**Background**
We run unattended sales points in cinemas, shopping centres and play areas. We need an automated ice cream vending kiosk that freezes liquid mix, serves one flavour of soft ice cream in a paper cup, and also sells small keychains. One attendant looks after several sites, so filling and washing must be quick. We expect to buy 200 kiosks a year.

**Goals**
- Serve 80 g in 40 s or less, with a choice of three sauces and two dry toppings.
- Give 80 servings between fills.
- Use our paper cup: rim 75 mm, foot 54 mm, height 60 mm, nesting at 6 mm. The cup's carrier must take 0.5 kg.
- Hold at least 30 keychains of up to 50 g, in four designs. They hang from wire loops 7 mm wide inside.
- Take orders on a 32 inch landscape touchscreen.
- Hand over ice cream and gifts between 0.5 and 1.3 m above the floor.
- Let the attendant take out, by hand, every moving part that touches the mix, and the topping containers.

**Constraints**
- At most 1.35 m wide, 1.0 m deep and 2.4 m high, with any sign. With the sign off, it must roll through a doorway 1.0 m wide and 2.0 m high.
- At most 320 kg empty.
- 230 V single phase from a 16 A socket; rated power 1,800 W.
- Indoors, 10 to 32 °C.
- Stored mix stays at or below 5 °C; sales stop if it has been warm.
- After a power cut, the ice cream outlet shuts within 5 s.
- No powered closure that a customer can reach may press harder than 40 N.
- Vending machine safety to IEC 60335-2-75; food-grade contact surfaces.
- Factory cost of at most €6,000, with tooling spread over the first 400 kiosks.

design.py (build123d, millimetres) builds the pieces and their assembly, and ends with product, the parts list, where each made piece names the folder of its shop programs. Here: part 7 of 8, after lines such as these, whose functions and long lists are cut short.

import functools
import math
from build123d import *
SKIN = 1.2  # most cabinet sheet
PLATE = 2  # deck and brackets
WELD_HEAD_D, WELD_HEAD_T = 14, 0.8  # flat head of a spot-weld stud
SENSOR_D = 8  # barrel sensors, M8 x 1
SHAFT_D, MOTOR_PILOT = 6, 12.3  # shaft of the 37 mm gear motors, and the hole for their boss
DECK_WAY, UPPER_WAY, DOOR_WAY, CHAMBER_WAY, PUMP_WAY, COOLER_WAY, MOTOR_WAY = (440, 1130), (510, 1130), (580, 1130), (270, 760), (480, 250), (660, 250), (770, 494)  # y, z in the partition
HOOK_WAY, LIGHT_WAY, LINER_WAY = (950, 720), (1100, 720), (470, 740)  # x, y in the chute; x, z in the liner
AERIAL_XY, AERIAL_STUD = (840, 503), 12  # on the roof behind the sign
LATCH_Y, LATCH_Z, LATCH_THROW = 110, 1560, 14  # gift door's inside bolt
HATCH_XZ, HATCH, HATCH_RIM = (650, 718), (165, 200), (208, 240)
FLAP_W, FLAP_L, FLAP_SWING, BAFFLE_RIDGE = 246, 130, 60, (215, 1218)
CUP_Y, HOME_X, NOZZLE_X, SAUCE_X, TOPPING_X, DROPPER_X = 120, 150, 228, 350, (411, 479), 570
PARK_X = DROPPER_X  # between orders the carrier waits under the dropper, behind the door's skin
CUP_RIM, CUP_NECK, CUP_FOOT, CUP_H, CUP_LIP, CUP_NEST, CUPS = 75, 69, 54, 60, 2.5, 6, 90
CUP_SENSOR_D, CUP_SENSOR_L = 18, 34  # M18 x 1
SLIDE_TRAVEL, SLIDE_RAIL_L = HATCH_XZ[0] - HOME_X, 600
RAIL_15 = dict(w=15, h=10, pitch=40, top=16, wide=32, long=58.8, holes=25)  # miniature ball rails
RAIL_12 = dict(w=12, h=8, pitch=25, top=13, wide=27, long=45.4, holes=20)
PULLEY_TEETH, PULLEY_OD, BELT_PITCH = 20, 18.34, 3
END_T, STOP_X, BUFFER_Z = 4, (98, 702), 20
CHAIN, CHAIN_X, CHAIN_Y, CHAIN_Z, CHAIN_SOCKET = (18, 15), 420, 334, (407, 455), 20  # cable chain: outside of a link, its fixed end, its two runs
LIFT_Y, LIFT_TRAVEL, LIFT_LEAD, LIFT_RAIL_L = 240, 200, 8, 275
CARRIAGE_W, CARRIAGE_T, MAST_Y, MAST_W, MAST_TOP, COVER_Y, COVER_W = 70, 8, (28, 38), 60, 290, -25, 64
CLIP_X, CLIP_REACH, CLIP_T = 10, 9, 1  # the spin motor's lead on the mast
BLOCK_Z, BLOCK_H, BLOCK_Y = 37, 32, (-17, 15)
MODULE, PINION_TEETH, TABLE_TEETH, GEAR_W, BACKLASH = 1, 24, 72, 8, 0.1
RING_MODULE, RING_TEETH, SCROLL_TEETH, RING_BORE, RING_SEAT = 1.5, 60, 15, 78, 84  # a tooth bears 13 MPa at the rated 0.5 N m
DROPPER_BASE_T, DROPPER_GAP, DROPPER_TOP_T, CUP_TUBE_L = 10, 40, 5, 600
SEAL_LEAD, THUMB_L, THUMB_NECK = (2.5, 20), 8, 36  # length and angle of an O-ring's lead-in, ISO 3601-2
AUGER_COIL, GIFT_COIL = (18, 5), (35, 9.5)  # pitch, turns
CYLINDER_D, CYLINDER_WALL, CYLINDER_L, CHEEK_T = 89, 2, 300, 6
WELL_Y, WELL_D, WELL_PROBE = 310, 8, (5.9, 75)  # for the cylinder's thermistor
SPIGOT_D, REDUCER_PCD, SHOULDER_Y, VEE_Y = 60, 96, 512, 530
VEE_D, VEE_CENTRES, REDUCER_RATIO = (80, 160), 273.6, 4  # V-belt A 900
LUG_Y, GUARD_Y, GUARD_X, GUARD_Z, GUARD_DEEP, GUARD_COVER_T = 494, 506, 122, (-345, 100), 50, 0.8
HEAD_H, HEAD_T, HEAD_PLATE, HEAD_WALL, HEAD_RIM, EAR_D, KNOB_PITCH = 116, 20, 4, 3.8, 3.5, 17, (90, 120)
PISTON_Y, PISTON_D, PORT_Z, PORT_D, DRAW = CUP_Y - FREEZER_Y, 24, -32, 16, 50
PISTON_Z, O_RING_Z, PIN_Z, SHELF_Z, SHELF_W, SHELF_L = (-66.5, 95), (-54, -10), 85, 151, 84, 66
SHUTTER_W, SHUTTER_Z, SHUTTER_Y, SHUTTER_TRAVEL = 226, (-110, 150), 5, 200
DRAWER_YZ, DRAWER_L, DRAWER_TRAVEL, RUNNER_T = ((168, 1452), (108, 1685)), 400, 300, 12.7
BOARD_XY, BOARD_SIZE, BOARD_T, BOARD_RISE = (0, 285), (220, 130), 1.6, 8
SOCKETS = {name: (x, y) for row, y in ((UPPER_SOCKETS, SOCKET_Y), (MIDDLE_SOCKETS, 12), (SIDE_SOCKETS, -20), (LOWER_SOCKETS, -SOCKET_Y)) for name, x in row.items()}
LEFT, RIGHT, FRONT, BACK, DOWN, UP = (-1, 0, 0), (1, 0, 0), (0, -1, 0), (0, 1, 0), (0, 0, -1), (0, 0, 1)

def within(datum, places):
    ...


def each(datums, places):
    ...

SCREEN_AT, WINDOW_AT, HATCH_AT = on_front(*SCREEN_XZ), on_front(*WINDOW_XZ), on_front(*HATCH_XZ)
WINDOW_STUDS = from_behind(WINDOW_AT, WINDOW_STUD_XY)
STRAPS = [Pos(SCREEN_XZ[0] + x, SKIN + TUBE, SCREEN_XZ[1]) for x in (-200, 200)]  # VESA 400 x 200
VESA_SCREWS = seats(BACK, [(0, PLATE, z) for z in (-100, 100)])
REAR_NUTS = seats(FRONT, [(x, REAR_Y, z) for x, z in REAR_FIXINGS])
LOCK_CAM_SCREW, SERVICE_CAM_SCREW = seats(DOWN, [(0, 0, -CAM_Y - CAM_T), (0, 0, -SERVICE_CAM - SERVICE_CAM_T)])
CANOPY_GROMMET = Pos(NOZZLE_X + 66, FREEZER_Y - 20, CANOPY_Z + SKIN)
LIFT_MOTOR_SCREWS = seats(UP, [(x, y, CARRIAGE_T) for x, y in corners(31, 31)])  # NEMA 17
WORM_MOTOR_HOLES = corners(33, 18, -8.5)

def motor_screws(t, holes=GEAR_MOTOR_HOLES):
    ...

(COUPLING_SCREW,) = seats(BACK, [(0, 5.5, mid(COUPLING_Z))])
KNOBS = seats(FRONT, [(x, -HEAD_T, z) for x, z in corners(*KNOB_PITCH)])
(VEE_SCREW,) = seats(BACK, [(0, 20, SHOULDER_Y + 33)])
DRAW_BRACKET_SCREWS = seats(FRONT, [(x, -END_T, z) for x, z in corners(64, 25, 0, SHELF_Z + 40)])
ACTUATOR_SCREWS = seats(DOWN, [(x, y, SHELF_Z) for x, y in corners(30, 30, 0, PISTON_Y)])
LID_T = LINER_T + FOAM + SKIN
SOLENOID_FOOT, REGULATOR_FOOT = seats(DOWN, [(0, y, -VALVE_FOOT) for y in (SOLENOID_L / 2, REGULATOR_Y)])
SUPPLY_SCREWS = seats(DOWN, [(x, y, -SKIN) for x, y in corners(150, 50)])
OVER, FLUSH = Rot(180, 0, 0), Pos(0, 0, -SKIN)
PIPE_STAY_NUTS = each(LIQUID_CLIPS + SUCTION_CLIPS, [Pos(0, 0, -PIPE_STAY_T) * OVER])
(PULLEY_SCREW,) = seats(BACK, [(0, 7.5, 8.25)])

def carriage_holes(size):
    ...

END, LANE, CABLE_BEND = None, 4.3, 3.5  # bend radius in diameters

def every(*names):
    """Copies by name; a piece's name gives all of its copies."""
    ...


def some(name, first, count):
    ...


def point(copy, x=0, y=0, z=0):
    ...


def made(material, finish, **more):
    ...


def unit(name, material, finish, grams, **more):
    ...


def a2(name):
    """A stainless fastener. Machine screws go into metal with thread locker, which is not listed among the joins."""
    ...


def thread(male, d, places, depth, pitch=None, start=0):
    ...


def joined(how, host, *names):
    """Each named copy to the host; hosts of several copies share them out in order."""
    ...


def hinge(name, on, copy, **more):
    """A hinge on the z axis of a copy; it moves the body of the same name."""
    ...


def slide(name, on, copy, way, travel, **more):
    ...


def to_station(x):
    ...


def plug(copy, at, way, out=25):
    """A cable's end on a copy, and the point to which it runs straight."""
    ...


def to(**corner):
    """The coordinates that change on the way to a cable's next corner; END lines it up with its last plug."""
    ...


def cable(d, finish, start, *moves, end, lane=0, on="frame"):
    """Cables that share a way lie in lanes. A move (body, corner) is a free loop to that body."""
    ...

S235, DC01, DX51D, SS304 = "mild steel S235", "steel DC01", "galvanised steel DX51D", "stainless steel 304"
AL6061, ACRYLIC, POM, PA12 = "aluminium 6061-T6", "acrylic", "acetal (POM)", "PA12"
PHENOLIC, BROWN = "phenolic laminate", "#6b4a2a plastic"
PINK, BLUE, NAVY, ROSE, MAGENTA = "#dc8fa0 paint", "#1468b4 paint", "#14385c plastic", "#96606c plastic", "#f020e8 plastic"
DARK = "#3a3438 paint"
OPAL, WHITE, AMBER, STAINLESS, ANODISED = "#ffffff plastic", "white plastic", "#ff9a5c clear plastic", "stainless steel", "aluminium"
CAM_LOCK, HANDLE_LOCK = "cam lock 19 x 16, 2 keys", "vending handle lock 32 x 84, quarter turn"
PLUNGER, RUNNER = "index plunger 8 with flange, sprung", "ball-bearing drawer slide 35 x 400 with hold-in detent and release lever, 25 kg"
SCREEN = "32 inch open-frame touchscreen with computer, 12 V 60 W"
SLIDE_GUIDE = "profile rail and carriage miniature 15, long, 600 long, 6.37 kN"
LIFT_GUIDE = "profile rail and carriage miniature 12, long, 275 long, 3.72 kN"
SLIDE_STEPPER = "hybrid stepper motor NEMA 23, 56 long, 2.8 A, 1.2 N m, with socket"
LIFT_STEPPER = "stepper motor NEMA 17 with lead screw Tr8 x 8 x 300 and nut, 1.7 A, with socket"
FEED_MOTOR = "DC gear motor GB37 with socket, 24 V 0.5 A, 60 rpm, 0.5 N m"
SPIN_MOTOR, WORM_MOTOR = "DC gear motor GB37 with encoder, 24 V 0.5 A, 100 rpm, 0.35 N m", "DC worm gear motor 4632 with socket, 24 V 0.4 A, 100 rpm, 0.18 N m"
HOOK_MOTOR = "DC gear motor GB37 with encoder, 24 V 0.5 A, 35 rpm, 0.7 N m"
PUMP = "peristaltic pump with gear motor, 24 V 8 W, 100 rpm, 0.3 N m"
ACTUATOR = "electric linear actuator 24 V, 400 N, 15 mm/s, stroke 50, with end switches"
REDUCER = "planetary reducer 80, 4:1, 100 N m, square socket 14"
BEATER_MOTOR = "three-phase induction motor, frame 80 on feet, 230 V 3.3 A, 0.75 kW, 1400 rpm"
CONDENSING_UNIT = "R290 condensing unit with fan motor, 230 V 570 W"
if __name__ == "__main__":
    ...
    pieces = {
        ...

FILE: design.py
        "Badge face": made(ACRYLIC, MAGENTA),
        "Block lamp": unit("LED module 12 V 1 W, self-adhesive", "PVC", OPAL, 4),
        "Touchscreen": unit(SCREEN, "steel", "black paint", 6500, threads=thread(False, 6, within(SCREEN_AT.location.inverse(), each(STRAPS, VESA_SCREWS)), 12, start=PLATE)),
        "Display": unit(SCREEN, "LCD", "#a3b3ac plastic", 2000),
        "Screen strap": made(DX51D, "zinc steel"),
        "Screen screw": a2("ISO7380 M6x10"),
        "Door junction": unit("fused junction box with 14 keyed sockets, 24 V 12 A: one way 7.5 A, five 2 A", "PC V0", "grey plastic", 90),
        "Lock housing": unit(HANDLE_LOCK, "zinc", "chrome", 230, threads=thread(True, 24, [Location()], 43, 1.5)),
        "Lock handle": unit(HANDLE_LOCK, "zinc", "chrome", 120, threads=thread(False, 5, [LOCK_CAM_SCREW], 10)),
        "Lock cam": made(S235, "zinc steel"),
        "Cam washer": unit("large washer M5, ISO 7093, stainless", SS304, STAINLESS, 1.5),
        "Door magnet": {"bought": "MAGNET 10x3"},
        "Lock nut": unit("panel nut M24 x 1.5", "steel", "zinc steel", 4, threads=thread(False, 24, [Pos(0, 0, -SKIN)], 3, 1.5)),
        "Lock cam screw": a2("ISO7380 M5x10"),
        # Hatch shutter
        "Shutter": made(ACRYLIC, "#cfc4d0 plastic"),
        "Left guide": made(POM, WHITE),
        "Right guide": made(POM, WHITE),
        "Rack": made(POM, WHITE),
        "Rack screw": a2("ISO7380 M3x12"),
        "Guide stud": unit("spot-weld stud M5 x 30, flat head 14", S235, "steel", 5, threads=thread(True, 5, [OVER], 30, start=WELD_HEAD_T)),
        "Guide nut": a2("ISO4032 M5"),
        "Shutter bracket": made(DX51D, "zinc steel"),
        "Shutter motor": unit(WORM_MOTOR, "zinc", "zinc steel", 150, threads=thread(False, 3, motor_screws(0, WORM_MOTOR_HOLES), 5)),
        "Shutter shaft": unit(WORM_MOTOR, "steel", "steel", 5),
        "Shutter motor screw": a2("ISO7380 M3x6"),
        "Pinion": unit("stock spur gear, module 1, 24 teeth, 8 wide, 6 mm D bore", "sintered steel", "steel", 23),
        "Limit sensor": unit("diffuse optical sensor M8 x 1, 24 V, NPN, with plug", "brass", "nickel", 12, threads=thread(True, SENSOR_D, [Location()], 32, 1)),
        "Beam sensor": unit("light beam sensor M8 x 1, 24 V, NPN, with plug", "brass", "nickel", 12, threads=thread(True, SENSOR_D, [Location()], 32, 1)),
        # Gift door
        "Gift door": made(DC01, BLUE),
        "Gift shoulder strip": made(DC01, BLUE),
        "Gift hinge": unit("piano hinge 40 x 1.5, 450 long", S235, "steel", 180),
        "Gift leaf": unit("piano hinge 40 x 1.5, 450 long", S235, "steel", 135),
        "Hinge stud": {"bought": "STUD M4x8", "finish": PINK},
        "Latch tongue": made(S235, BLUE),
        "Latch body": unit(PLUNGER, "steel", "zinc steel", 60),
        "Latch bolt": unit(PLUNGER, "steel", "black steel", 25),
        "Gift pane": made(ACRYLIC, "clear"),
        "Pane strip": made(DX51D, "zinc steel"),
        "Pane stud": unit("spot-weld stud M4 x 12, flat head 14", S235, "steel", 2, threads=thread(True, 4, [OVER], 12, start=WELD_HEAD_T)),
        "Outlet diffuser": made(ACRYLIC, OPAL),
        "Outlet bezel": made(ACRYLIC, ROSE),
        "Outlet light": unit("LED strip in a PVC sheath, 12 V 4 W, 0.75 m", "PVC", OPAL, 50),
        "Flap hinge": unit("stainless piano hinge 40 x 1.5, 160 long", SS304, STAINLESS, 64),
        "Flap leaf": unit("stainless piano hinge 40 x 1.5, 160 long", SS304, STAINLESS, 48),
        "Gift flap": made(SS304, STAINLESS),
        # Gift drawers
        "Runner": unit(RUNNER, "steel", "black steel", 170),
        "Runner slide": unit(RUNNER, "steel", "black steel", 150),
        "Gift tray": made(DC01, PINK),
        "Hook bulkhead": made(DC01, PINK),
        "Hook bush": unit("flanged plain bush 16 x 18 x 9, flange 24, plastic", POM, "grey plastic", 1),
        "Tray nut": {"bought": "CLINCH M4"},
        "Tray screw": a2("ISO7380 M4x6"),
        "Hook head": made("ABS", "#dcd6ca plastic"),
        "Hook cover": made(DC01, DARK),
        "Hook motor": unit(HOOK_MOTOR, "steel", "zinc steel", 158, threads=thread(False, 3, motor_screws(0), 4)),
        "Hook shaft": unit(HOOK_MOTOR, "steel", "steel", 7),
        "Hook motor screw": a2("ISO7380 M3x4"),
        "Helix hub": made(SS304, STAINLESS),
        "Hub screw": a2("ISO4026 M4x5"),
        "Hook rod": made(SS304, STAINLESS),
        "Gift helix": made(SS304, STAINLESS),
        "Keychain": unit("keychain with figure and strap", "PVC", "#d8584a plastic", 22),
        "Gift lamp": unit("LED strip, self-adhesive, 12 V 6 W, 0.42 m", "silicone", OPAL, 15),
        "Rear lamp": unit("LED strip, self-adhesive, 12 V 3.5 W, 0.24 m", "silicone", OPAL, 8),
        # Serving chamber
        "Chamber floor": made(SS304, DARK),
        "Chamber end": made(SS304, DARK),
        "Liner": made(SS304, DARK),
        "Splash plate": made(SS304, STAINLESS),
        "Deck": made(SS304, STAINLESS),
        "Head canopy": made(SS304, STAINLESS),
        "Sauce block": made(POM, WHITE),
        "Pocket wall": made(SS304, STAINLESS),
        "Pocket floor": made(SS304, STAINLESS),
        "Pocket roof": made(SS304, STAINLESS),
        "Cup shield": made(SS304, STAINLESS),
        "Shield stay": made(SS304, STAINLESS),
        "Stay screw": a2("ISO4762 M4x12"),
        "Splash screw": a2("ISO7380 M4x8"),
        "Drip tray": made(SS304, STAINLESS),
        "Drip tray end": made(SS304, STAINLESS),
        "Drip grate": made(SS304, STAINLESS),
        "Cup sensor": unit("optical sensor M18 x 1 with background suppression, cut-off 150 mm, 24 V, NPN", "brass", "nickel", 40, threads=thread(True, CUP_SENSOR_D, [Location()], 24, 1)),
        "Cup sensor nut": unit("lock nut M18 x 1, 24 across flats", "brass", "nickel", 6, threads=thread(False, CUP_SENSOR_D, [FLUSH], 3, 1)),
        "Door switch": unit("magnetic door switch M8 x 1, 24 V 1 A", "brass", "nickel", 14, threads=thread(True, SENSOR_D, [Location()], 24, 1)),
        "Sensor nut": {"bought": "ISO4035 M8x1"},
        # Cup slide
        "Slide beam": made("aluminium 6063-T6", ANODISED),
        "Slot cover": unit("snap-in cover strip for a 20 mm slot, 0.725 m", "PVC", "black plastic", 30),
        "Slide foot": made(AL6061, ANODISED),
        "Foot screw": a2("ISO7380 M6x40"),
        "Slide rail": unit(SLIDE_GUIDE, "bearing steel", "ground steel", 636),
        "Slide carriage": unit(SLIDE_GUIDE, "bearing steel", "ground steel", 92, threads=thread(False, 3, carriage_holes(RAIL_15), 5)),
        "Slide rail screw": a2("ISO4762 M3x12"),
        "Idler plate": made(SS304, STAINLESS),
        "Slide motor plate": made(SS304, STAINLESS),
        "End screw": a2("ISO4762 M5x12"),
        "Buffer": unit("rubber buffer 15 x 15, M4 stud", "rubber", "black rubber", 6, threads=thread(True, 4, [Location()], 6)),
        "Slide motor": unit(SLIDE_STEPPER, "laminated steel", "black paint", 580),
        "Slide rotor": unit(SLIDE_STEPPER, "steel", "ground steel", 120),
        "Slide motor screw": a2("ISO4762 M4x10"),
        "Slide pulley": unit("timing pulley HTD 3M, 20 teeth, 9 mm belt, bore 8", "aluminium", "aluminium", 10, threads=thread(False, 4, [PULLEY_SCREW], 3.5, start=-0.5)),
        "Pulley screw": a2("ISO4026 M4x4"),
        "Idler": unit("idler pulley HTD 3M, 20 teeth, 9 mm belt, on ball bearings, bore 8", "aluminium", "aluminium", 10),
        "Idler post": made(SS304, STAINLESS),
        "Idler screw": a2("ISO7380 M5x35"),
        "Idler nut": a2("ISO7040 M5"),
        "Slide belt": unit("timing belt round-tooth 3 mm, 9 wide, open, 1406 long", "rubber", "black rubber", 28, flexible=True),
        "Home sensor": unit("factor 1 inductive sensor, 3 mm on aluminium, M8 x 1, 24 V, NPN, with plug", "brass", "nickel", 12, threads=thread(True, SENSOR_D, [Location()], 32, 1)),
        "Carriage plate": made(AL6061, ANODISED),
        "Carriage screw": a2("ISO4762 M3x12"),
        "Belt clamp": made(PA12, "black plastic"),
        "Clamp screw": a2("ISO4762 M4x12"),
        "Chain anchor": made(PA12, "black plastic"),
        "Anchor screw": a2("TAPPING 4.2x13"),
        "Chain hanger": made(PA12, "black plastic"),
        "Cable clip": unit("nylon P-clip for a 4 mm cable", "PA6", "black plastic", 0.5),
        # Cup lift and turntable
        "Mast": made(AL6061, ANODISED),
        "Lift cap": made(AL6061, ANODISED),
        "Lift block": made(AL6061, ANODISED),
        "Cup arm": made(AL6061, ANODISED),
        "Lift cover": made(SS304, STAINLESS),
        "Mast screw": a2("ISO4762 M5x20"),
        "Cap screw": a2("ISO4762 M5x20"),
        "Lift motor screw": a2("ISO4762 M3x12"),
        "Block screw": a2("ISO4762 M3x35"),
        "Arm screw": a2("ISO4762 M4x20"),
        "Lift rail": unit(LIFT_GUIDE, "bearing steel", "ground steel", 179),
        "Lift carriage": unit(LIFT_GUIDE, "bearing steel", "ground steel", 54, threads=thread(False, 3, carriage_holes(RAIL_12), 5)),

        "Lift motor": unit(LIFT_STEPPER, "laminated steel", "black paint", 220, threads=thread(False, 3, LIFT_MOTOR_SCREWS, CARRIAGE_T + 5, start=CARRIAGE_T)),
        "Lead screw": unit(LIFT_STEPPER, SS304, "rolled steel", 153, threads=thread(True, 8, [Pos(0, 0, MAST_TOP)], MAST_TOP - 3, 2)),
        "Lift nut": unit(LIFT_STEPPER, "brass", "brass", 14, threads=thread(False, 8, [Pos(0, 0, BLOCK_Z - 4.5)], 15, 2)),
        "Lift bush": unit("flanged plain bush 8 x 10 x 7.5, flange 15, plastic", POM, "grey plastic", 0.5),
        "Spin motor": unit(SPIN_MOTOR, "steel", "zinc steel", 158, threads=thread(False, 3, motor_screws(0), 4)),
        "Spin shaft": unit(SPIN_MOTOR, "steel", "steel", 7),
        "Bearing outer": {"bought": "BEARING 6001"},
        "Bearing inner": {"bought": "BEARING 6001"},
        "Turntable": made(POM, WHITE),
        "Nest pin": a2("ISO2338 4x10"),
        "Cup nest": made(POM, WHITE),
        "Nest screw": a2("ISO10642 M4x12"),
        "Insert": {"bought": "INSERT M4x8"},
        "Gear cover": made(POM, WHITE),
        "Gear cover screw": a2("ISO7380 M3x20"),
        "Table washer": unit("large washer M5, ISO 7093, stainless", SS304, STAINLESS, 1.5),
        "Table screw": a2("ISO7380 M5x20"),
        "Cup": unit("paper cup 75 x 60", "card", "#f3ead9 paint", 5, prop=True),
        # Cup dropper
        "Dropper base": made(POM, WHITE),
        "Dropper top": made(ACRYLIC, "clear"),
        "Dropper ring": made(POM, WHITE),
        "Driving screw": made(POM, WHITE),
        "Hex coupling": unit("hexagon shaft coupling 12 x 14, bore 6, brass", "brass", "brass", 11, threads=thread(False, 3, [COUPLING_SCREW], 2.5, start=-0.5)),
        "Coupling screw": a2("ISO4026 M3x3"),
        "Dropper screw": made(POM, WHITE),
        "Cup tube": made(ACRYLIC, "clear"),
        "Tube cap": made(POM, WHITE),
        "Pivot pin": a2("ISO2338 6x10"),
        "Spacer": unit("threaded spacer M4 x 40, tapped through, nickel-plated brass", "brass", "nickel", 11, threads=thread(False, 4, [Pos(0, 0, DROPPER_GAP)], DROPPER_GAP)),
        "Spacer low screw": a2("ISO7380 M4x20"),
        "Dropper motor": unit(FEED_MOTOR, "steel", "zinc steel", 158, threads=thread(False, 3, motor_screws(0), 4)),
        "Dropper shaft": unit(FEED_MOTOR, "steel", "steel", 7),
        "Turn sensor": unit("factor 1 inductive sensor, 3 mm on aluminium, M8 x 1, 24 V, NPN, with plug", "brass", "nickel", 12, threads=thread(True, SENSOR_D, [Location()], 32, 1)),
        "Turn target": a2("ISO2338 6x10"),
        "Cup stack": unit("sleeve of 90 paper cups 75 x 60", "card", "#f3ead9 paint", 450),
        # Toppings and sauces
        "Trough": made("copolyester", "clear"),
        "Trough screw": unit("knurled thumb screw M5 x 8, with a long collar, head 20 x 40", SS304, STAINLESS, 33, threads=thread(True, 5, [Location()], THUMB_L)),
        "Canister": made(ACRYLIC, "clear"),
        "Canister lid": made(POM, WHITE),
        "Auger plate": made(SS304, STAINLESS),
        "Auger motor": unit(FEED_MOTOR, "steel", "zinc steel", 158, threads=thread(False, 3, motor_screws(0), 4)),
        "Auger shaft": unit(FEED_MOTOR, "steel", "steel", 7),
        "Auger motor screw": a2("ISO10642 M3x6"),
        "Drive dog": made(SS304, STAINLESS),
        "Auger spindle": made(SS304, STAINLESS),
        "Spindle ring": {"bought": "ORING 9.5x1.5"},
        "Spindle clip": {"bought": "DIN6799 9", "material": SS304, "finish": STAINLESS},
        "Auger": made(SS304, STAINLESS),
        "Topping flap": made("silicone", WHITE),
        "Spout": made(SS304, STAINLESS),
        "Sauce rack": made(SS304, STAINLESS),
        "Pump": unit(PUMP, "PP", "#3a6fb0 plastic", 190),
        "Pump rotor": unit(PUMP, POM, WHITE, 10),
        "Bottle": unit("sauce bottle 1 l, with hose cap", "HDPE", WHITE, 65),
        "Waste can": unit("waste canister 5 l, with hose cap", "HDPE", WHITE, 190),
        # Freezer
        "Freezer base": made(SS304, STAINLESS),
        "Base end": made(SS304, STAINLESS),
        "Base saddle": made(SS304, STAINLESS),
        "Outfall": made(SS304, STAINLESS),
        "Freezer back": made(SS304, STAINLESS),
        "Freezer belly": made(SS304, STAINLESS),
        "Hopper": made(SS304, STAINLESS),
        "Sensor lug": made(SS304, STAINLESS),
        "Switch lug": made(SS304, STAINLESS),
        "Draw bracket": made(SS304, STAINLESS),
        "Freezer front": made(SS304, STAINLESS, threads=thread(False, 8, KNOBS, HEAD_T + CHEEK_T, start=HEAD_T) + thread(False, 5, DRAW_BRACKET_SCREWS, END_T + CHEEK_T, start=END_T)),
        "Hopper lid": made(SS304, STAINLESS),
        "Lid foam": made("foam", "#e8dfb0 plastic"),
        "Lid liner": made(SS304, STAINLESS),
        "Feed neck": made(SS304, STAINLESS),
        "Air tube": made(POM, WHITE),
        "Mix probe": unit("float switch with NTC thermistor, M8, stainless", SS304, STAINLESS, 45, threads=thread(True, 8, [Pos(0, 0, LID_T + 12)], 16)),
        "Probe nut": a2("ISO4032 M8"),
        "Freezer side": made(SS304, STAINLESS),
        "Case foam": unit("two-part polyurethane resin, poured, foams rigid to 40 kg/m3", "resin", "#e8dfb0 plastic", 600),
        "Cylinder": made(SS304, STAINLESS),
        "Cylinder end": made(SS304, STAINLESS),
        "Probe well": made(SS304, STAINLESS),
        "Barrel probe": unit("NTC thermistor 10 k in a stainless sheath 6 x 75, with lead and plug", SS304, STAINLESS, 6),
        "Front collar": made(PHENOLIC, BROWN),
        "Drive bell": made(PHENOLIC, BROWN),
        "Beater shaft": made(SS304, STAINLESS),
        "Beater helix": made(SS304, STAINLESS),
        "Beater spider": made(SS304, STAINLESS),
        "Pusher core": made(SS304, STAINLESS),
        "Pusher flight": made(SS304, STAINLESS),
        "Scraper blade": made(POM, WHITE),
        "Shaft seal": unit("boot face seal for a 20 mm beater shaft, 19.5 long free, food-grade FKM, 2 bar", "rubber FKM", "black rubber", 44),
        "Dispensing door": made("copolyester", "clear"),
        "Nose bush": made(POM, WHITE),
        "Head magnet": {"bought": "MAGNET 10x3"},
        "Head switch": unit("magnetic door switch M8 x 1, 24 V 1 A", "brass", "nickel", 14, threads=thread(True, SENSOR_D, [Location()], 24, 1)),
        "Door gasket": made("silicone", "#c03a28 plastic"),
        "Door stud": a2("ROD M8x40"),
        "Hand nut": made(SS304, STAINLESS),
        "Piston": made(POM, WHITE),
        "Piston ring": {"bought": "ORING 20x2.5"},
        "Star cap": made("PP", WHITE),
        "Sauce fitting": unit("barbed hose nipple M6 x 12 with face seal, for 4 mm hose", "stainless steel 316", STAINLESS, 6, threads=thread(True, 6, [Location()], 12)),
        "Draw bracket screw": a2("ISO4762 M5x10"),
        "Actuator": unit(ACTUATOR, "aluminium", "aluminium", 450, threads=thread(False, 4, within(Pos(0, -PISTON_Y, 0), ACTUATOR_SCREWS), 14, start=END_T)),
        "Actuator rod": unit(ACTUATOR, SS304, STAINLESS, 95),
        "Draw pin": unit("detent pin 6 x 24 with knob, stainless", SS304, STAINLESS, 16),
        "Freezer bolt": a2("ISO4762 M8x45"),
        "Freezer nut": a2("ISO7040 M8"),
        # Beater drive and refrigeration
        "Reducer": unit(REDUCER, "steel", "grey paint", 2300),
        "Reducer output": unit(REDUCER, "steel", "steel", 700),
        "Reducer input": unit(REDUCER, "steel", "steel", 450),
        "Reducer screw": a2("ISO4762 M6x35"),
        "Beater motor": unit(BEATER_MOTOR, "aluminium", "#1f5f70 paint", 6745),
        "Beater rotor": unit(BEATER_MOTOR, "steel", "steel", 2755),
        "Motor plate": made(S235, "zinc steel"),
        "Motor bolt": a2("ISO4762 M8x25"),
        "Motor nut": a2("ISO7040 M8"),
        "Hanger": {"bought": "ROD M10x150"},
        "Hanger nut": a2("ISO4032 M10"),
        "Motor pulley": unit("V-belt pulley A 80, bore 19, keyway", "aluminium", "aluminium", 280, threads=thread(False, 6, [VEE_SCREW], 7.7)),
        "Reducer pulley": unit("V-belt pulley A 160, bore 19, keyway", "aluminium", "aluminium", 750, threads=thread(False, 6, [VEE_SCREW], 7.7)),
        "Vee screw": a2("ISO4026 M6x8"),
        "Vee belt": unit("V-belt A, 13 x 8, inside length 900", "rubber", "black rubber", 97, flexible=True),
        "Speed sensor": unit("factor 1 inductive sensor, 3 mm on aluminium, M8 x 1, 24 V, NPN, with plug", "brass", "nickel", 12, threads=thread(True, SENSOR_D, [Location()], 32, 1)),
        "Guard plate": made(DX51D, "zinc steel"),
        "Guard cover": made(DX51D, "zinc steel"),
        "Guard spacer": unit("threaded spacer M4 x 50, tapped through, nickel-plated brass", "brass", "nickel", 14, threads=thread(False, 4, [Pos(0, 0, GUARD_DEEP)], GUARD_DEEP)),
        "Guard cover screw": a2("ISO7380 M4x8"),
        "Evaporator": made("copper", "copper"),
        "Hopper coil": made("copper", "copper"),
        "Suction line": made("copper", "copper"),
        "Liquid line": made("copper", "copper"),
        "Suction branch": made("copper", "copper"),
        "Liquid branch": made("copper", "copper"),
        "Suction tee": unit("solder tee 9.52 x 9.52 x 8", "copper", "copper", 18),
        "Liquid tee": unit("solder tee 6 x 6 x 8", "brass", "brass", 28),
        "Lagging": unit("closed-cell pipe insulation 10 x 9, 1.2 m", "foam", "black rubber", 40),
        "Expansion valve": unit("thermostatic expansion valve R290, 6 x 8 mm solder", "brass", "brass", 180),
        "Solenoid valve": unit("refrigerant solenoid valve R290, normally shut, 6 mm solder, coil 24 V 7 W", "brass", "black plastic", 150, threads=thread(False, 5, [SOLENOID_FOOT], 9)),
        "Pressure regulator": unit("evaporating pressure regulator R290, 0 to 5.5 bar, set to 3.2, 8 mm solder", "brass", "brass", 300, threads=thread(False, 5, [REGULATOR_FOOT], 9)),
        "Short shelf": made(SS304, STAINLESS),
        "Long shelf": made(SS304, STAINLESS),
        "Pipe stay": made(DC01, PINK),
        "Liquid clip": unit("pipe clip DIN 3016 with rubber lining, 6 x 12", "zinc steel", "zinc steel", 5),
        "Suction clip": unit("pipe clip DIN 3016 with rubber lining, 25 x 12", "zinc steel", "zinc steel", 12),
        "Condenser": unit(CONDENSING_UNIT, "zinc steel", "zinc steel", 10350),
        "Condenser fan": unit(CONDENSING_UNIT, "aluminium", "aluminium", 152),
        "Compressor": unit(CONDENSING_UNIT, S235, "black steel", 13000),
        "Condenser pipes": unit(CONDENSING_UNIT, "copper", "copper", 498),
        "Condenser bolt": a2("ISO4762 M8x16"),
        # Electrics
        "Electrical plate": made(DX51D, "zinc steel"),
        "Controller board": made("FR4", "green plastic"),
        "Board post": {"bought": "STANDOFF M3x8"},
        "Board screw": a2("ISO7380 M3x6"),
        "Stepper driver": unit("stepper driver 20 to 50 V, 4.2 A, step and direction", "aluminium", "black paint", 230),
        "Modem": unit("4G router 12 V 4 W, with SMA socket", "aluminium", "dark grey paint", 160),
        "Aerial": unit("4G puck antenna 50 x 16, stud M12 x 1, with coaxial lead and SMA plug", "ASA", "black plastic", 60, threads=thread(True, AERIAL_STUD, [Location()], 14, 1)),
        "Aerial nut": unit("lock nut M12 x 1, 17 across flats", "brass", "nickel", 4, threads=thread(False, AERIAL_STUD, [FLUSH], 3, 1)),
        "Capacitor module": unit("supercapacitor buffer module 24 V, 2 F, charges at 0.3 A, gives 3 A", "PC V0", "dark grey plastic", 190),
        "Inverter": unit("frequency inverter 230 V one phase, 0.75 kW, 4.2 A", "PC V0", "dark grey plastic", 900),
        "Drive supply": unit("enclosed power supply 24 V 350 W, 14.6 A, 215 x 115 x 30", "aluminium", "aluminium", 760, threads=thread(False, 4, SUPPLY_SCREWS, 6.5, start=SKIN)),
        "Light supply": unit("enclosed power supply 12 V 200 W, 17 A, 215 x 115 x 30", "aluminium", "aluminium", 660, threads=thread(False, 4, SUPPLY_SCREWS, 6.5, start=SKIN)),
        "Supply screw": a2("ISO7380 M4x5"),
        "DIN rail": unit("DIN rail 35 x 7.5, 340 long", "steel", "zinc steel", 120),
        "Breaker": unit("residual-current circuit breaker 230 V, C16, 30 mA", "PC V0", WHITE, 190),
        "Contactor": unit("contactor 25 A, two poles, coil 24 V DC", "PC V0", "light grey plastic", 210),
        "Terminal block": unit("distribution terminal block, 4 poles, 32 A", "PC V0", "grey plastic", 130),
        "Fuse block": unit("DC fuse distribution block, six ways: one 10 A, five 2 A", "PC V0", "grey plastic", 130),
        "Drive breaker": unit("circuit breaker 60 V DC, 8 A", "PC V0", WHITE, 110),
        "Mains inlet": unit("IEC appliance inlet C20, 230 V 16 A, screwed", "PC V0", "black plastic", 25),
        "Inlet boot": unit("insulating boot for a C20 inlet", "rubber", "black rubber", 8),
        "Service station": unit("control station with latching stop button and hold-to-run button, 24 V 3 A", "PC V0", "#e3c21c plastic", 210),
        "Earth stud": {"bought": "STUD M5x12", "finish": "zinc steel"},
        "Earth tag": unit("serrated ring terminal M5, 2.5 mm2", "copper", "tin", 1.5),
        "Earth nut": a2("ISO7040 M5"),
        "Grommet": unit("rubber grommet for a 40 mm hole, 1.2 mm panel", "rubber", "black rubber", 5, flexible=True),
        "Roof grommet": unit("rubber grommet for a 16 mm hole, 1.2 mm panel", "rubber", "black rubber", 1, flexible=True),
        "Liner grommet": unit("rubber grommet for a 40 mm hole, 0.8 mm panel", "rubber", "black rubber", 2, flexible=True),
        "Small grommet": unit("rubber grommet for a 16 mm hole, 0.8 mm panel", "rubber", "black rubber", 1, flexible=True),
        # Fasteners of several assemblies
        "Tapping screw": a2("TAPPING 4.2x9.5"),
        "Socket screw M3": a2("ISO4762 M3x10"),
        "Button screw M3": a2("ISO7380 M3x8"),
        "Button screw M4 short": a2("ISO7380 M4x10"),
        "Button screw M4 long": a2("ISO7380 M4x12"),
        "Button screw M5": a2("ISO7380 M5x10"),
        "Hex nut M4": a2("ISO4032 M4"),
    }
    for name, piece in pieces.items():
        if "bought" not in piece:
            piece.setdefault("folder", name.lower().replace(" ", "_"))

    bodies = {
        "frame": every("Floor"),
        "door": every("Door", "Shoulder strip", "Door sill", "Door rib", "Door stile", "Lock plate", "Door leaf", "Window pane", "Window frame", "Window stud", *some("Pane nut", 5, len(WINDOW_STUDS)), *some("Lead bush", 1, 3),
                      "Trim screw", "Touchscreen", "Display", "Screen strap", "Strap screw", "Screen screw",
                      *(f"{a} {b}" for a in ("Screen", "Window", "Hatch") for b in ("diffuser", "bezel", "light")),
                      "Short block", "Short block face", "Long block", "Long block face", "Badge block", "Badge face", "Block lamp", "Door junction", "Junction screw", "Lock housing", "Lock nut",
                      "Left guide", "Right guide", "Guide stud", "Guide nut", "Shutter bracket", "Shutter motor", "Shutter motor screw", "Limit sensor", "Beam sensor",
                      "Earth stud-6", "Earth tag-6", "Earth nut-6", "Door magnet"),
        "door lock": every("Lock handle", "Lock cam", "Cam washer", "Lock cam screw"),
        "shutter": every("Shutter", "Rack", "Rack screw"),
        "shutter pinion": every("Shutter shaft", "Pinion-1"),
        "gift door": every("Gift door", "Gift shoulder strip", "Gift leaf", "Latch tongue", "Gift pane", "Pane strip", "Pane stud", *some("Pane nut", 1, 4),
                           "Outlet diffuser", "Outlet bezel", "Outlet light", "Outlet screw", "Lead bush-4", "Flap hinge", "Flap nut"),
        "gift flap": every("Gift flap", "Flap leaf"),
        "gift latch": every("Latch bolt"),
        "service door": every("Service door", "Service stile", "Service plate", "Service leaf", "Service lock", "Service lock nut", "Earth stud-4", "Earth tag-4", "Earth nut-4"),
        "service lock": every("Service plug", "Service keys", "Service cam", "Service cam screw"),
        "cup slide": every("Slide carriage", "Carriage plate", "Carriage screw", "Belt clamp", "Clamp screw", "Mast", "Mast screw", "Lift cap", "Cap screw", "Lift cover", "Cover screw",
                           "Lift motor", "Lift motor screw", "Lift rail", "Lift rail screw", "Lift bush", "Home sensor-2", "Sensor nut-3",
                           "Cup shield", "Shield stay", "Stay screw", "Chain hanger", "Chain screw", "Cable clip", "Clip screw"),
        "slide pulley": every("Slide rotor", "Slide pulley", "Pulley screw"),
        "idler": every("Idler"),
        "cup lift": every("Lift carriage", "Lift block", "Block screw", "Lift nut", "Lift nut screw", "Cup arm", "Arm screw", "Spin motor", "Spin motor screw", "Bearing outer", "Gear cover", "Gear cover screw"),
        "lead screw": every("Lead screw"),
        "cup spin": every("Turntable", "Nest pin", "Insert-1", "Cup nest", "Nest screw", "Bearing inner", "Table washer", "Table screw", "Cup"),
        "spin pinion": every("Spin shaft", "Pinion-2"),
        "dropper": every("Dropper shaft", "Hex coupling", "Coupling screw", "Driving screw"),
        "dropper ring": every("Dropper ring"),
        "dropper screw 1": every("Dropper screw-1"),
        "dropper screw 2": every("Dropper screw-2", "Turn target"),
        "cup stack": every("Cup stack"),
        "draw piston": every("Piston", "Piston ring", "Actuator rod", "Draw pin"),
        "beater": every("Beater shaft", "Beater spider", "Beater helix", "Pusher core", "Pusher flight", "Scraper blade", "Shaft seal", "Reducer output"),
        "reducer input": every("Reducer input", "Reducer pulley", "Vee screw-2"),
        "beater rotor": every("Beater rotor", "Motor pulley", "Vee screw-1"),
        "condenser fan": every("Condenser fan"),
        **{f"auger {k}": [f"Hub screw-{k + 4}", *(f"{name}-{k}" for name in ("Auger shaft", "Drive dog", "Auger spindle", "Spindle ring", "Spindle clip", "Auger"))] for k in (1, 2)},
        **{f"pump {k}": [f"Pump rotor-{k}"] for k in (1, 2, 3)},
        **{f"drawer {k + 1}": [c for name, n in (("Gift tray", 1), ("Hook bulkhead", 1), ("Hook bush", 2), ("Runner slide", 2), ("Tray screw", 4), ("Tray nut", 4),
                                                  ("Hook head", 2), ("Hook cover", 2), ("Head screw", 4), ("Hook motor", 2), ("Hook motor screw", 6)) for c in every(*some(name, n * k + 1, n))] for k in (0, 1)},
        **{f"hook {k}": [f"{name}-{k}" for name in ("Hook shaft", "Helix hub", "Hub screw", "Hook rod", "Gift helix")] for k in range(1, 5)},
        **{f"keychain {k}": [f"Keychain-{k}"] for k in range(1, 5)},
        **{f"castor {k}": [f"Castor body-{k}", f"Castor foot-{k}"] for k in range(1, 5)},
        **{f"wheel {k}": [f"Castor wheel-{k}"] for k in range(1, 5)},
    }

    joins = [
        # Cabinet: MIG on the tubes, stitch and spot welds on the sheet
        *[[a, b, "weld"] for a in every("Plinth side", "Plinth cross") for b in every("Plinth front")],
        *joined("weld", "Plinth side", "Castor pad"),
        *[[f"Castor pad-{k}", f"Plinth front-{2 - k % 2}", "weld"] for k in range(1, 5)],
        *joined("weld", "Floor", "Plinth side", "Plinth cross", "Post", "Partition", "Hood", "Hood end", "Hood baffle"),
        *joined("weld", "Hood", "Hood end", "Hood baffle", "Left side"),
        *joined("weld", "Deck rail", "Rail sleeve"),
        *joined("weld", "Deck rail-1", "Deck arm"),
        *joined("weld", "Pipe stay", "Deck rail-2", "Hood"),
        *[[f"Plinth sleeve-{k}", f"Plinth cross-{(k + 1) // 2}", "weld"] for k in range(1, 5)],
        *[[f"Side rail-{3 * s + k}", f"Post-{2 * s + p}", "weld"] for s in (0, 1) for k in (1, 2, 3) for p in (1, 2)],
        *joined("weld", "Low rail-1", "Post-1", "Post-3"),
        *joined("weld", "Low rail-2", "Side rail-1", "Side rail-4"),
        *joined("weld", "Low rail-3", "Post-1", "Post-3"),
        *[[a, b, "weld"] for a in every("Deck rail") for b in ("Side rail-2", "Side rail-5")],
        *joined("weld", "Left side", "Floor", "Post-1", "Post-2", "Roof", "Rear wall"),
        *joined("weld", "Right side", "Floor", "Roof", "Rear wall", "Gift chute", "Gift baffle", "Column bracket", "Drawer rail-1", "Drawer rail-3", "Service keeper", "Service hinge"),
        *joined("weld", "Partition", "Post-3", "Post-4", "Roof", "Gift chute", "Gift baffle", "Column bracket", "Drawer rail-2", "Drawer rail-4"),
        *joined("weld", "Rear wall", "Floor", "Roof"),
        *joined("weld", "Post-3", "Door strike"),
        *joined("weld", "Service door", "Service leaf", "Service stile", "Service plate"),
        *joined("weld", "Service stile", "Service plate"),
        *joined("weld", "Door", "Shoulder strip", "Door sill", "Door rib", "Door stile", "Lock plate", "Door leaf", "Guide stud"),
        *joined("weld", "Door stile", "Door rib", "Lock plate"),
        *joined("weld", "Gift door", "Gift shoulder strip", "Gift leaf", "Latch tongue", "Pane stud"),
        *joined("weld", "Gift tray", "Hook bulkhead"),
        *joined("snap", "Slide beam", "Slot cover"),
        # Flush studs and nuts, clinched before coating: the sheet flows into a ribbed head, which is drawn plain
        *joined("press", "Door", "Window stud"),
        *joined("press", "Rear wall", *some("Clinch nut", 5, len(REAR_NUTS))),
        *joined("press", "Gift tray", "Tray nut"),
        *joined("press", "Pipe stay", *some("Clinch nut", 5 + len(REAR_NUTS), len(PIPE_STAY_NUTS))),
        *joined("press", "Deck", *some("Clinch nut", 1, 4)),
        *joined("press", "Right side", "Hinge stud"),
        *[[f"Earth stud-{k}", f"{host}-1", "press"] for k, host in enumerate(("Partition", "Partition", "Electrical plate", "Service door", "Floor", "Door sill", "Freezer base"), 1)],
        # Stainless: TIG
        *joined("weld", "Chamber floor", "Chamber end", "Liner"),
        *joined("weld", "Deck", "Spout", "Auger plate", "Pocket wall"),
        *joined("weld", "Pocket wall", "Pocket floor", "Pocket roof"),
        *joined("weld", "Pocket floor", "Pocket roof"),
        *joined("weld", "Cup shield", "Shield stay"),
        *joined("weld", "Gift flap", "Flap leaf"),
        *joined("weld", "Drip tray", "Drip tray end"),
        *joined("weld", "Cylinder", "Cylinder end", "Feed neck"),
        *joined("weld", "Cylinder end", "Probe well"),
        *joined("weld", "Freezer front", "Door stud", "Switch lug"),
        *joined("weld", "Freezer back", "Short shelf", "Long shelf"),
        *joined("weld", "Hopper", "Feed neck", "Freezer front", "Freezer back"),
        *joined("weld", "Freezer belly", "Freezer front", "Freezer back", "Base saddle"),
        *joined("weld", "Freezer base", "Freezer back", "Base end", "Base saddle", "Outfall", "Sensor lug"),
        *joined("weld", "Beater shaft", "Beater spider", "Pusher core"),
        *joined("weld", "Pusher core", "Pusher flight"),
        *joined("weld", "Beater helix", "Beater spider"),
        *[[f"{name}-{k}", f"Helix hub-{k}", "weld"] for k in range(1, 5) for name in ("Hook rod", "Gift helix")],
        *joined("weld", "Auger spindle", "Auger"),
        # Refrigerant circuit: the coils are soft-soldered to cylinder and hopper; the pipe joints are torch brazed
        *joined("solder", "Evaporator", "Cylinder", "Expansion valve-1", "Suction branch"),
        *joined("solder", "Hopper coil", "Hopper", "Expansion valve-2", "Pressure regulator"),
        *joined("solder", "Expansion valve", "Solenoid valve"),
        *joined("solder", "Liquid branch", "Solenoid valve-1"),
        *joined("solder", "Liquid tee", "Solenoid valve-2", "Liquid branch", "Liquid line"),
        *joined("solder", "Suction tee", "Pressure regulator", "Suction branch", "Suction line"),
        *joined("solder", "Condenser pipes", "Liquid line", "Suction line"),
        # Acrylic: solvent cement; light strips and foam: silicone adhesive; pins, magnets and collar: epoxy
        *[j for a in ("Screen", "Window", "Hatch", "Outlet", "Side") for j in joined("glue", f"{a} diffuser", f"{a} bezel", f"{a} light")],
        *joined("glue", "Right side", "Gift lamp"),
        *joined("glue", "Rear wall", "Rear lamp"),
        *joined("glue", "Sign diffuser", "Sign case", "Sign face"),
        *joined("glue", "Sign back", "Sign lamp"),
        *joined("glue", "Short block", "Short block face", "Block lamp-1"),
        *joined("glue", "Long block", "Long block face", *some("Block lamp", 2, 3)),
        *joined("glue", "Badge block", "Badge face", "Block lamp-5"),
        *joined("glue", "Dropper top", "Cup tube", "Pivot pin"),
        *joined("glue", "Trough", "Canister"),
        *joined("glue", "Door stile", "Door magnet"),
        *joined("glue", "Dispensing door", "Head magnet"),
        *joined("glue", "Probe well", "Barrel probe"),
        *joined("glue", "Front collar", "Cylinder", "Freezer front"),
        *joined("glue", "Case foam", "Freezer belly", "Hopper"),
        *joined("glue", "Lid foam", "Hopper lid", "Lid liner"),
        *joined("glue", "Hood baffle", "Coil gasket"),
        *joined("glue", "Sill strip", "Floor", "Left side"),
        *joined("glue", "Head strip", "Roof", "Left side"),
        *joined("glue", "Rear panel", "Insect mesh"),
        *joined("glue", "Suction line", "Lagging"),
        # The shafts' flats drive the pinions; retaining compound keeps them in place
        *joined("glue", "Shutter shaft", "Pinion-1"),
        *joined("glue", "Spin shaft", "Pinion-2"),
        # Pressed, clipped, or lifted out for cleaning
        *joined("press", "Cup arm", "Bearing outer"),
        *joined("press", "Lift cap", "Lift bush"),
        *joined("press", "Turntable", "Nest pin", "Insert-1"),
        *joined("press", "Dropper screw-2", "Turn target"),
        *joined("press", "Hook bulkhead", "Hook bush"),
        *joined("press", "Beater shaft", "Shaft seal"),
        *joined("press", "Electrical plate", "Board post"),
        *[[f"Lead bush-{k}", f"{host}-1", "press"] for k, host in enumerate(("Door", "Door", "Door", "Gift door", "Right side"), 1)],
        *joined("snap", "DIN rail", "Breaker", "Drive breaker", "Contactor", "Terminal block", "Fuse block"),
        *joined("snap", "Auger spindle", "Spindle clip"),
        *joined("snap", "Dispensing door", "Star cap"),
        *joined("snap", "Draw pin", "Piston", "Actuator rod"),
        *joined("clamp", "Liquid line", "Liquid clip"),
        *joined("clamp", "Lagging", "Suction clip"),
        *joined("rests", "Chamber floor", "Drip tray"),
        *joined("rests", "Drip tray", "Drip grate"),
        *joined("rests", "Floor", "Waste can"),
        *joined("rests", "Hopper", "Lid liner"),
        *joined("rests", "Feed neck", "Air tube"),
        *joined("rests", "Canister", "Canister lid"),
        *joined("rests", "Cup tube", "Tube cap"),
        *joined("rests", "Sauce rack", "Bottle"),
        *joined("rests", "Cup nest", "Cup"),
    ]

    joints = [
        slide("cup slide", "frame", "Slide carriage-1", RIGHT, SLIDE_TRAVEL, range=[to_station(HOME_X), to_station(HATCH_XZ[0])]),
        hinge("slide pulley", "frame", "Slide pulley-1"),
        hinge("idler", "frame", "Idler-1"),
        slide("cup lift", "cup slide", "Lift carriage-1", UP, LIFT_TRAVEL),
        hinge("lead screw", "cup slide", "Lead screw-1"),
        hinge("cup spin", "cup lift", "Turntable-1"),
        hinge("spin pinion", "cup lift", "Pinion-2"),
        hinge("dropper", "frame", "Driving screw-1"),
        hinge("dropper ring", "frame", "Dropper ring-1"),
        *[hinge(f"dropper screw {k}", "frame", f"Dropper screw-{k}") for k in (1, 2)],
        slide("cup stack", "frame", "Cup stack-1", DOWN, CUP_NEST),
        slide("draw piston", "frame", "Piston-1", UP, DRAW),
        hinge("beater", "frame", "Beater shaft-1"),
        hinge("reducer input", "frame", "Reducer input-1", at=point("Reducer input-1", z=VEE_Y)),
        hinge("beater rotor", "frame", "Beater rotor-1", at=point("Beater rotor-1", z=VEE_Y)),
        hinge("condenser fan", "frame", "Condenser fan-1"),
        *[hinge(f"auger {k}", "frame", f"Auger shaft-{k}") for k in (1, 2)],
        *[hinge(f"pump {k}", "frame", f"Pump rotor-{k}") for k in (1, 2, 3)],
        hinge("door", "frame", "Door hinge-1", axis=DOWN, range=[0, 180], after={"door lock": 90}),
        hinge("door lock", "door", "Lock handle-1", range=[0, 90], holds_by=["Lock housing-1", "Lock handle-1"]),
        slide("shutter", "door", "Shutter-1", UP, SHUTTER_TRAVEL),
        hinge("shutter pinion", "door", "Pinion-1"),
        slide("gift latch", "frame", "Latch bolt-1", LEFT, LATCH_THROW),
        hinge("gift door", "frame", "Gift hinge-1", axis=UP, range=[0, 165], after={"gift latch": LATCH_THROW}),
        hinge("gift flap", "gift door", "Flap hinge-1", axis=RIGHT, range=[0, FLAP_SWING], holds_by="hand"),
        hinge("service door", "frame", "Service hinge-1", axis=UP, range=[0, 180], after={"service lock": 90}),
        hinge("service lock", "service door", "Service plug-1", range=[0, 90], holds_by=["Service lock-1", "Service plug-1"]),
        *[slide(f"drawer {k}", "frame", f"Gift tray-{k}", FRONT, DRAWER_TRAVEL, after={"gift latch": LATCH_THROW, "gift door": 120}) for k in (1, 2)],
        *[hinge(f"hook {k}", f"drawer {(k + 1) // 2}", f"Hook shaft-{k}") for k in range(1, 5)],
        *[slide(f"keychain {k}", f"drawer {(k + 1) // 2}", f"Keychain-{k}", FRONT, 2 * GIFT_COIL[0], at=point(f"Keychain-{k}", z=-SHAFT_D / 2), comes_out=True) for k in range(1, 5)],
        *[hinge(f"castor {k}", "frame", f"Castor body-{k}", at=point(f"Castor body-{k}", z=65)) for k in range(1, 5)],
        *[hinge(f"wheel {k}", f"castor {k}", f"Castor wheel-{k}") for k in range(1, 5)],
    ]

    couples = [
        # Each motor drives its joint; the couples are written from the joint back to the motor
        {"follows": "slide pulley", "drive": "cup slide", "ratio": 360 / (PULLEY_TEETH * BELT_PITCH), "between": ["Slide pulley-1", "Belt clamp-1"], "belt": "Slide belt-1"},
        {"follows": "idler", "drive": "slide pulley", "between": ["Idler-1", "Slide pulley-1"], "belt": "Slide belt-1"},
        {"follows": "lead screw", "drive": "cup lift", "ratio": -360 / LIFT_LEAD, "between": ["Lead screw-1", "Lift nut-1"], "unit": True},
        {"follows": "spin pinion", "drive": "cup spin", "ratio": -TABLE_TEETH / PINION_TEETH, "between": ["Pinion-2", "Turntable-1"]},
        {"follows": "dropper ring", "drive": "dropper", "ratio": -SCROLL_TEETH / RING_TEETH, "between": ["Dropper ring-1", "Driving screw-1"]},
        *[{"follows": f"dropper screw {k}", "drive": "dropper ring", "ratio": -RING_TEETH / SCROLL_TEETH, "between": [f"Dropper screw-{k}", "Dropper ring-1"]} for k in (1, 2)],
        {"follows": "reducer input", "drive": "beater", "ratio": REDUCER_RATIO, "between": ["Reducer input-1", "Reducer output-1"], "unit": True},
        {"follows": "beater rotor", "drive": "reducer input", "between": ["Motor pulley-1", "Reducer pulley-1"], "belt": "Vee belt-1"},
        {"follows": "shutter pinion", "drive": "shutter", "ratio": -360 / (math.pi * MODULE * PINION_TEETH), "between": ["Pinion-1", "Rack-1"]},
    ]

    drives = [
        {"joint": "cup slide", "by": ["Slide motor-1", "Slide rotor-1"], "rated": 55, "peak": 80, "speed": 200},
        {"joint": "cup lift", "by": ["Lift motor-1", "Lead screw-1"], "rated": 60, "peak": 90, "speed": 80},
        {"joint": "cup spin", "by": ["Spin motor-1", "Spin shaft-1"], "rated": 0.9, "peak": 1.8, "speed": 200},
        {"joint": "dropper", "by": ["Dropper motor-1", "Dropper shaft-1"], "rated": 0.5, "peak": 1.1, "speed": 360},
        {"joint": "draw piston", "by": ["Actuator-1", "Actuator rod-1"], "rated": 400, "peak": 400, "speed": 15},
        {"joint": "beater", "by": ["Beater motor-1", "Beater rotor-1"], "rated": 38, "peak": 48, "speed": 1050},
        {"joint": "shutter", "by": ["Shutter motor-1", "Shutter shaft-1"], "rated": 14, "peak": 28, "speed": 100},
        {"joint": "condenser fan", "by": ["Condenser-1", "Condenser fan-1"], "rated": 0.1, "peak": 0.12, "speed": 7800},
        *[{"joint": f"auger {k}", "by": [f"Auger motor-{k}", f"Auger shaft-{k}"], "rated": 0.5, "peak": 1.1, "speed": 360} for k in (1, 2)],
        *[{"joint": f"pump {k}", "by": [f"Pump-{k}", f"Pump rotor-{k}"], "rated": 0.3, "peak": 0.6, "speed": 600} for k in (1, 2, 3)],
        *[{"joint": f"hook {k}", "by": [f"Hook motor-{k}", f"Hook shaft-{k}"], "rated": 0.7, "peak": 1.8, "speed": 210} for k in range(1, 5)],
    ]

    def socket(name, out=40):
        return plug("Controller board-1", (*SOCKETS[name], BOARD_T), UP, out)

    def terminal(copy, x, side, out=30):
        return plug(copy, (x, 42 * side, 18), (0, side, 0), out)

    def supply(copy, y, out=45):
        return plug(copy, (99, y, 16), UP, out)

    def driver(k, x, side, out=25):
        return plug(f"Stepper driver-{k}", (x, 37.5 * side, 24), (0, side, 0), out)

    def junction(x, side, out=25):
        return plug("Door junction-1", (x, 22 * side, 13), (0, side, 0), out)

    def motor_plug(copy, out=25):
        return plug(copy, (0, -7, -60.8), DOWN, out)

    def sensor_plug(copy, out=20, long=40):
        return plug(copy, (0, 0, -long), DOWN, out)

    def earth(k, out):
        return plug(f"Earth tag-{k}", (14, 0, 1), UP, out)

    def light_lead(seat, out=43):
        return [(seat * Pos(0, 0, z)).position for z in (-SKIN, out)]

    def lamp_plug(k, x, out=15):
        return plug(f"Block lamp-{k}", (x, 0, 5), UP, out)

    def wall(way):
        return to(y=way[0], z=way[1])

    def chute(way):
        return to(x=way[0], y=way[1])

    def onto_slide(lane):
        """Down the liner and through the cable chain, in which the leads lie side by side."""
        low, high = (z - lane * LANE for z in CHAIN_Z)
        return [*INTO_CHAMBER[:-1], to(y=374), to(z=low), to(y=CHAIN_Y), to(x=CHAIN_X - 40), ("cup slide", to(x=PARK_X - 10, z=high)), to(x=MOVING_END + 13)]

    BLACK, GREY, WHITE_LEAD, RED, EARTH, HOSE = "black rubber", "grey plastic", "#d9c9cc plastic", "#b8342a plastic", "#9bb52a plastic", "#efe6dc plastic"
    MAINS_BLOCK, LIGHT_BLOCK, COOLER, MOTION = "Terminal block-1", "Fuse block-1", "Contactor-1", "Contactor-2"
    INTO_CHAMBER = [wall(CHAMBER_WAY), to(x=862), to(y=425), to(x=LINER_WAY[0], z=LINER_WAY[1]), to(y=362)]
    FIXED_END, MOVING_END = CHAIN_X + CHAIN_SOCKET, PARK_X + CARRIAGE_W / 2 + END_T
    TO_FREEZER = [wall(UPPER_WAY), to(x=800), to(z=1300)]
    ONTO_DOOR = [wall(DOOR_WAY), to(x=820), to(z=1640), to(y=115), to(x=55), to(z=1590), ("door", to(x=150, y=46, z=1165)), to(x=300)]
    TO_LIGHTS = [to(x=LIGHT_WAY[0]), to(y=LIGHT_WAY[1])]

    # Rails: 230 V from the C20 inlet, through the C16 residual-current breaker, to the mains block: 13 A while it freezes (inverter 7.5, compressor and fan 3.3, supplies 2);
    #   24 V 14.6 A from the drive supply, through the 8 A drive breaker: unswitched to the board's supply socket (logic, sensors, contactor and valve coils, 1.3 A; capacitor module, 0.3 A),
    #   and through the motion contactor to its rail socket and the stepper drivers (the small drives work in turn, 5 A at most);
    #   12 V 17 A from the light supply, by the fuse block: 10 A to the door junction, which fuses screen (5 A) and lamps (3.1 A in all) singly; 2 A each to router and cabinet lamps.
    # The motion contactor's coil is fed through the stop button, the freezer head's switch and the door switch; that contactor also feeds the inverter's run input.
    #   While it is held, the wash button bridges the door switch alone, and the controller runs only beater and draw piston, to drain and rinse into a jug.
    # Compressor and fan: cooler contactor. Beater motor, 3.3 A: inverter. Slide 2.8 A, lift 1.7 A: stepper drivers 1 and 2, whose pulses the board blocks while the shutter is up.
    # Solenoid valve 1 feeds the cylinder's coil: by the beater's load while it freezes, by the barrel probe at 2 to 4 C in standby.
    #   Valve 2 feeds the hopper's, by the mix probe, at 2 to 4 C. If either probe has read warm, sales stop until the freezer is washed.
    # Spin, dropper, augers, pumps and hooks, 1.3 A stalled: a resettable fuse and a low-side switch each. Shutter and actuator, 2 A: a bridge each.
    # When the motion rail drops (power cut, stop, door, wash button let go), a relay on the board falls back and puts the capacitor module on the actuator,
    #   which shuts the draw valve and halts at its own end switch: 3.3 s at 1 A take 80 J of the 250 J stored above 18 V.
    # Each sensor, and each encoder of spin and hooks, has its input at the socket that its cable names; those of the shutter pass the door junction. No axis has a brake.
    # The ties that hold the cables to the frame and at each grommet are left off
    cables = [
        # 230 V, 3 x 1.5 mm2
        cable(8, BLACK, plug("Mains inlet-1", (0, 0, -28), DOWN), to(y=760), to(z=END), to(y=END), end=terminal("Breaker-1", 0, -1, 40)),
        cable(8, BLACK, terminal("Breaker-1", 9, 1), end=terminal(MAINS_BLOCK, 12, 1)),
        cable(8, BLACK, plug(MAINS_BLOCK, (26, 32, 26), UP, 44), to(z=500), to(y=END, z=END), end=plug("Inverter-1", (-20, -71, 70), FRONT, 14)),
        cable(8, BLACK, terminal(MAINS_BLOCK, -9, 1), to(x=END), end=supply("Drive supply-1", -40, 72)),
        cable(8, BLACK, terminal(MAINS_BLOCK, -26, 1), to(x=END), end=supply("Light supply-1", -28, 60)),
        cable(8, BLACK, terminal(MAINS_BLOCK, 6, -1), end=terminal(COOLER, 9, -1)),
        cable(8, BLACK, terminal(COOLER, -6, -1), to(z=COOLER_WAY[1]), to(y=COOLER_WAY[0]), to(x=END), end=plug("Compressor-1", (160, -10, 155), RIGHT, 45)),
        cable(3.5, EARTH, terminal(MAINS_BLOCK, 26, -1, 20), to(x=END), end=earth(1, 100)),
        # Beater motor, screened, 4 x 1.5 mm2: U, V, W, and earth from the inverter's earth terminal to the one in the motor's box
        cable(9, GREY, plug("Inverter-1", (20, -71, 70), FRONT, 50), wall(MOTOR_WAY), to(x=END), end=plug("Beater motor-1", (49, 82, SHOULDER_Y - 60), RIGHT, 90)),

        # Bonds, 2.5 mm2: freezer, electrical plate, service door and front door; the motor plate's hangers and the gift door's hinge are bolted to bare metal
        cable(3.5, EARTH, plug(MAINS_BLOCK, (16, -32, 26), UP, 85), wall(MOTOR_WAY), to(x=END), to(z=END), end=earth(7, 70), lane=2.2),
        cable(3.5, EARTH, plug(MAINS_BLOCK, (26, -32, 26), UP, 50), end=earth(3, 75)),
        cable(3.5, EARTH, earth(2, 150), to(z=290), ("service door", to(x=1100, y=END, z=END)), end=earth(4, 50)),
        cable(3.5, EARTH, earth(5, 50), to(x=50), ("door", to(x=END, y=50, z=END)), end=earth(6, 40)),
        # 24 V, 2 x 1.25 mm2; the breaker's output is its lower side, the motion contactor's its upper
        cable(6, RED, supply("Drive supply-1", 10, 110), to(y=END), to(z=END), end=plug("Drive breaker-1", (0, 32, 53), UP, 73)),
        cable(6, RED, plug("Drive breaker-1", (0, -32, 53), UP, 50), end=plug(MOTION, (0, -32, 46), UP, 57)),
        cable(6, RED, terminal("Drive breaker-1", 0, -1), to(x=END), to(y=END, z=520), end=socket("supply", 165)),
        cable(6, RED, terminal(MOTION, 11, 1), to(x=END), end=socket("rail", 95)),
        cable(5, RED, socket("buffer", 118), to(y=END, z=END), end=plug("Capacitor module-1", (-20, 0, 45), UP)),
        *[cable(5, RED, terminal(MOTION, 11 * k - 22, 1), to(x=975 + 8 * k), to(y=END, z=END), end=driver(k, 30, -1)) for k in (1, 2)],
        # Control lines on the plate
        cable(4, GREY, socket("slide step", 55), to(y=END, z=END), end=driver(1, 0, 1, 18)),
        cable(4, GREY, socket("lift step", 55), to(y=END, z=END), end=driver(2, 0, 1, 18)),
        cable(4, GREY, socket("inverter", 65), to(y=END, z=760), end=plug("Inverter-1", (0, 71, 73), BACK)),
        cable(4, GREY, socket("cooler", 140), to(y=END, z=END), end=plug(COOLER, (0, 32, 46), UP)),
        cable(4, GREY, socket("motion", 147), to(y=END, z=END), end=plug(MOTION, (0, 32, 46), UP)),
        # Cup carrier
        cable(4, BLACK, driver(1, -20, -1), to(x=1002), *INTO_CHAMBER, to(x=END), to(y=END, z=END), end=plug("Slide motor-1", (33.2, 0, -49.5), RIGHT), lane=2),
        cable(4, GREY, socket("slide home", 48), *INTO_CHAMBER[:-1], to(y=374), to(z=445), to(x=120), to(x=90, y=388), to(x=END), to(z=540), to(y=END), end=sensor_plug("Home sensor-1", 17), lane=-2),
        # The cable chain, 10 x 15 inside, is drawn as a round sleeve
        cable(14, "black plastic", [Vector(x, CHAIN_Y, CHAIN_Z[0]) for x in (FIXED_END, CHAIN_X - 40)], ("cup slide", to(x=END, z=END)), end=[Vector(x, CHAIN_Y, CHAIN_Z[1]) for x in (MOVING_END, PARK_X - 10)]),
        cable(4, BLACK, driver(2, -20, -1, 18), to(x=992), *onto_slide(-1), to(z=515), to(y=END), to(z=END), end=plug("Lift motor-1", (26.2, 0, -33.5), RIGHT, 21.5), lane=-1),
        cable(4, GREY, socket("lift home", 69), *onto_slide(0), to(z=END), to(x=END), end=sensor_plug("Home sensor-2")),
        cable(4, BLACK, socket("spin", 58), *onto_slide(1), to(z=530), to(x=PARK_X + CLIP_X - LANE, y=LIFT_Y + MAST_Y[1] + 3.1 - LANE), to(z=665), to(x=PARK_X + 52), to(y=230), to(z=610),
              ("cup lift", to(y=END, z=END)), end=motor_plug("Spin motor-1", 20), lane=1),
        cable(3, GREY, socket("cup"), to(y=CHAMBER_WAY[0] - 8, z=CHAMBER_WAY[1] + 8), to(x=870), to(y=END), to(z=END), end=sensor_plug("Cup sensor-1", 12, CUP_SENSOR_L)),
        # Deck and freezer
        cable(4, BLACK, socket("actuator"), wall(DECK_WAY), to(x=358), to(y=END), end=plug("Actuator-1", (20, 0, SHELF_Z + 75), RIGHT), lane=2),
        *[cable(4, BLACK, socket(f"auger {k}", 40 + 6 * k), wall(DECK_WAY), to(x=END), to(y=END), end=motor_plug(f"Auger motor-{k}"), lane=2 - k) for k in (1, 2)],
        cable(4, BLACK, socket("dropper", 58), wall(DECK_WAY), to(x=END), to(y=END), end=motor_plug("Dropper motor-1"), lane=-1),
        cable(4, GREY, socket("turn", 64), wall(DECK_WAY), to(x=END), to(y=END), end=sensor_plug("Turn sensor-1"), lane=-2),
        cable(4, GREY, socket("probe"), *TO_FREEZER, to(x=END), to(y=END), end=plug("Mix probe-1", (0, 0, LID_T + 12), UP), lane=-2),
        cable(3, GREY, socket("barrel probe", 108), to(y=UPPER_WAY[0] + 7, z=UPPER_WAY[1] - 7), to(x=END), to(y=END), end=plug("Barrel probe-1", (0, 0, WELL_PROBE[1]), UP, 45)),
        cable(4, BLACK, socket("hopper valve", 76), *TO_FREEZER, to(x=END), to(y=END), end=plug("Solenoid valve-2", (0, 28, 50), UP), lane=-1),
        cable(4, BLACK, socket("barrel valve", 82), *TO_FREEZER, to(x=100), to(y=END), to(z=END), end=plug("Solenoid valve-1", (0, 28, 50), UP)),
        cable(4, GREY, socket("speed"), wall(UPPER_WAY), to(x=520), to(y=560, z=1050), to(x=END), to(z=END), end=sensor_plug("Speed sensor-1"), lane=1),
        cable(4, GREY, socket("interlock"), wall(UPPER_WAY), to(x=840), to(z=END), to(y=200), end=sensor_plug("Door switch-1", 30, 30), lane=2),
        cable(4, GREY, socket("head", 88), to(y=DECK_WAY[0] - 7, z=DECK_WAY[1] + 7), to(x=358), to(y=CANOPY_GROMMET.position.Y), to(x=CANOPY_GROMMET.position.X), to(z=END),
              end=sensor_plug("Head switch-1", 20, 30)),
        cable(5, GREY, socket("service", 100), to(y=DECK_WAY[0] + 7, z=DECK_WAY[1] - 7), to(x=END), to(z=1080), to(y=END), end=plug("Service station-1", (0, 34, 24), BACK)),
        # Pumps, and their hoses of food-grade silicone
        *[cable(4, BLACK, socket(f"pump {k}", 150 + 6 * k), wall(PUMP_WAY), to(x=845), to(y=END, z=END), end=plug(f"Pump-{k}", (0, 0, -58), DOWN, 36 - 6 * k), lane=2 - k) for k in (1, 2, 3)],
        *[cable(6, HOSE, plug(f"Bottle-{k}", (0, 0, 5), UP, 195), end=plug(f"Pump-{k}", (0, 8, 34), UP, 15)) for k in (1, 2, 3)],
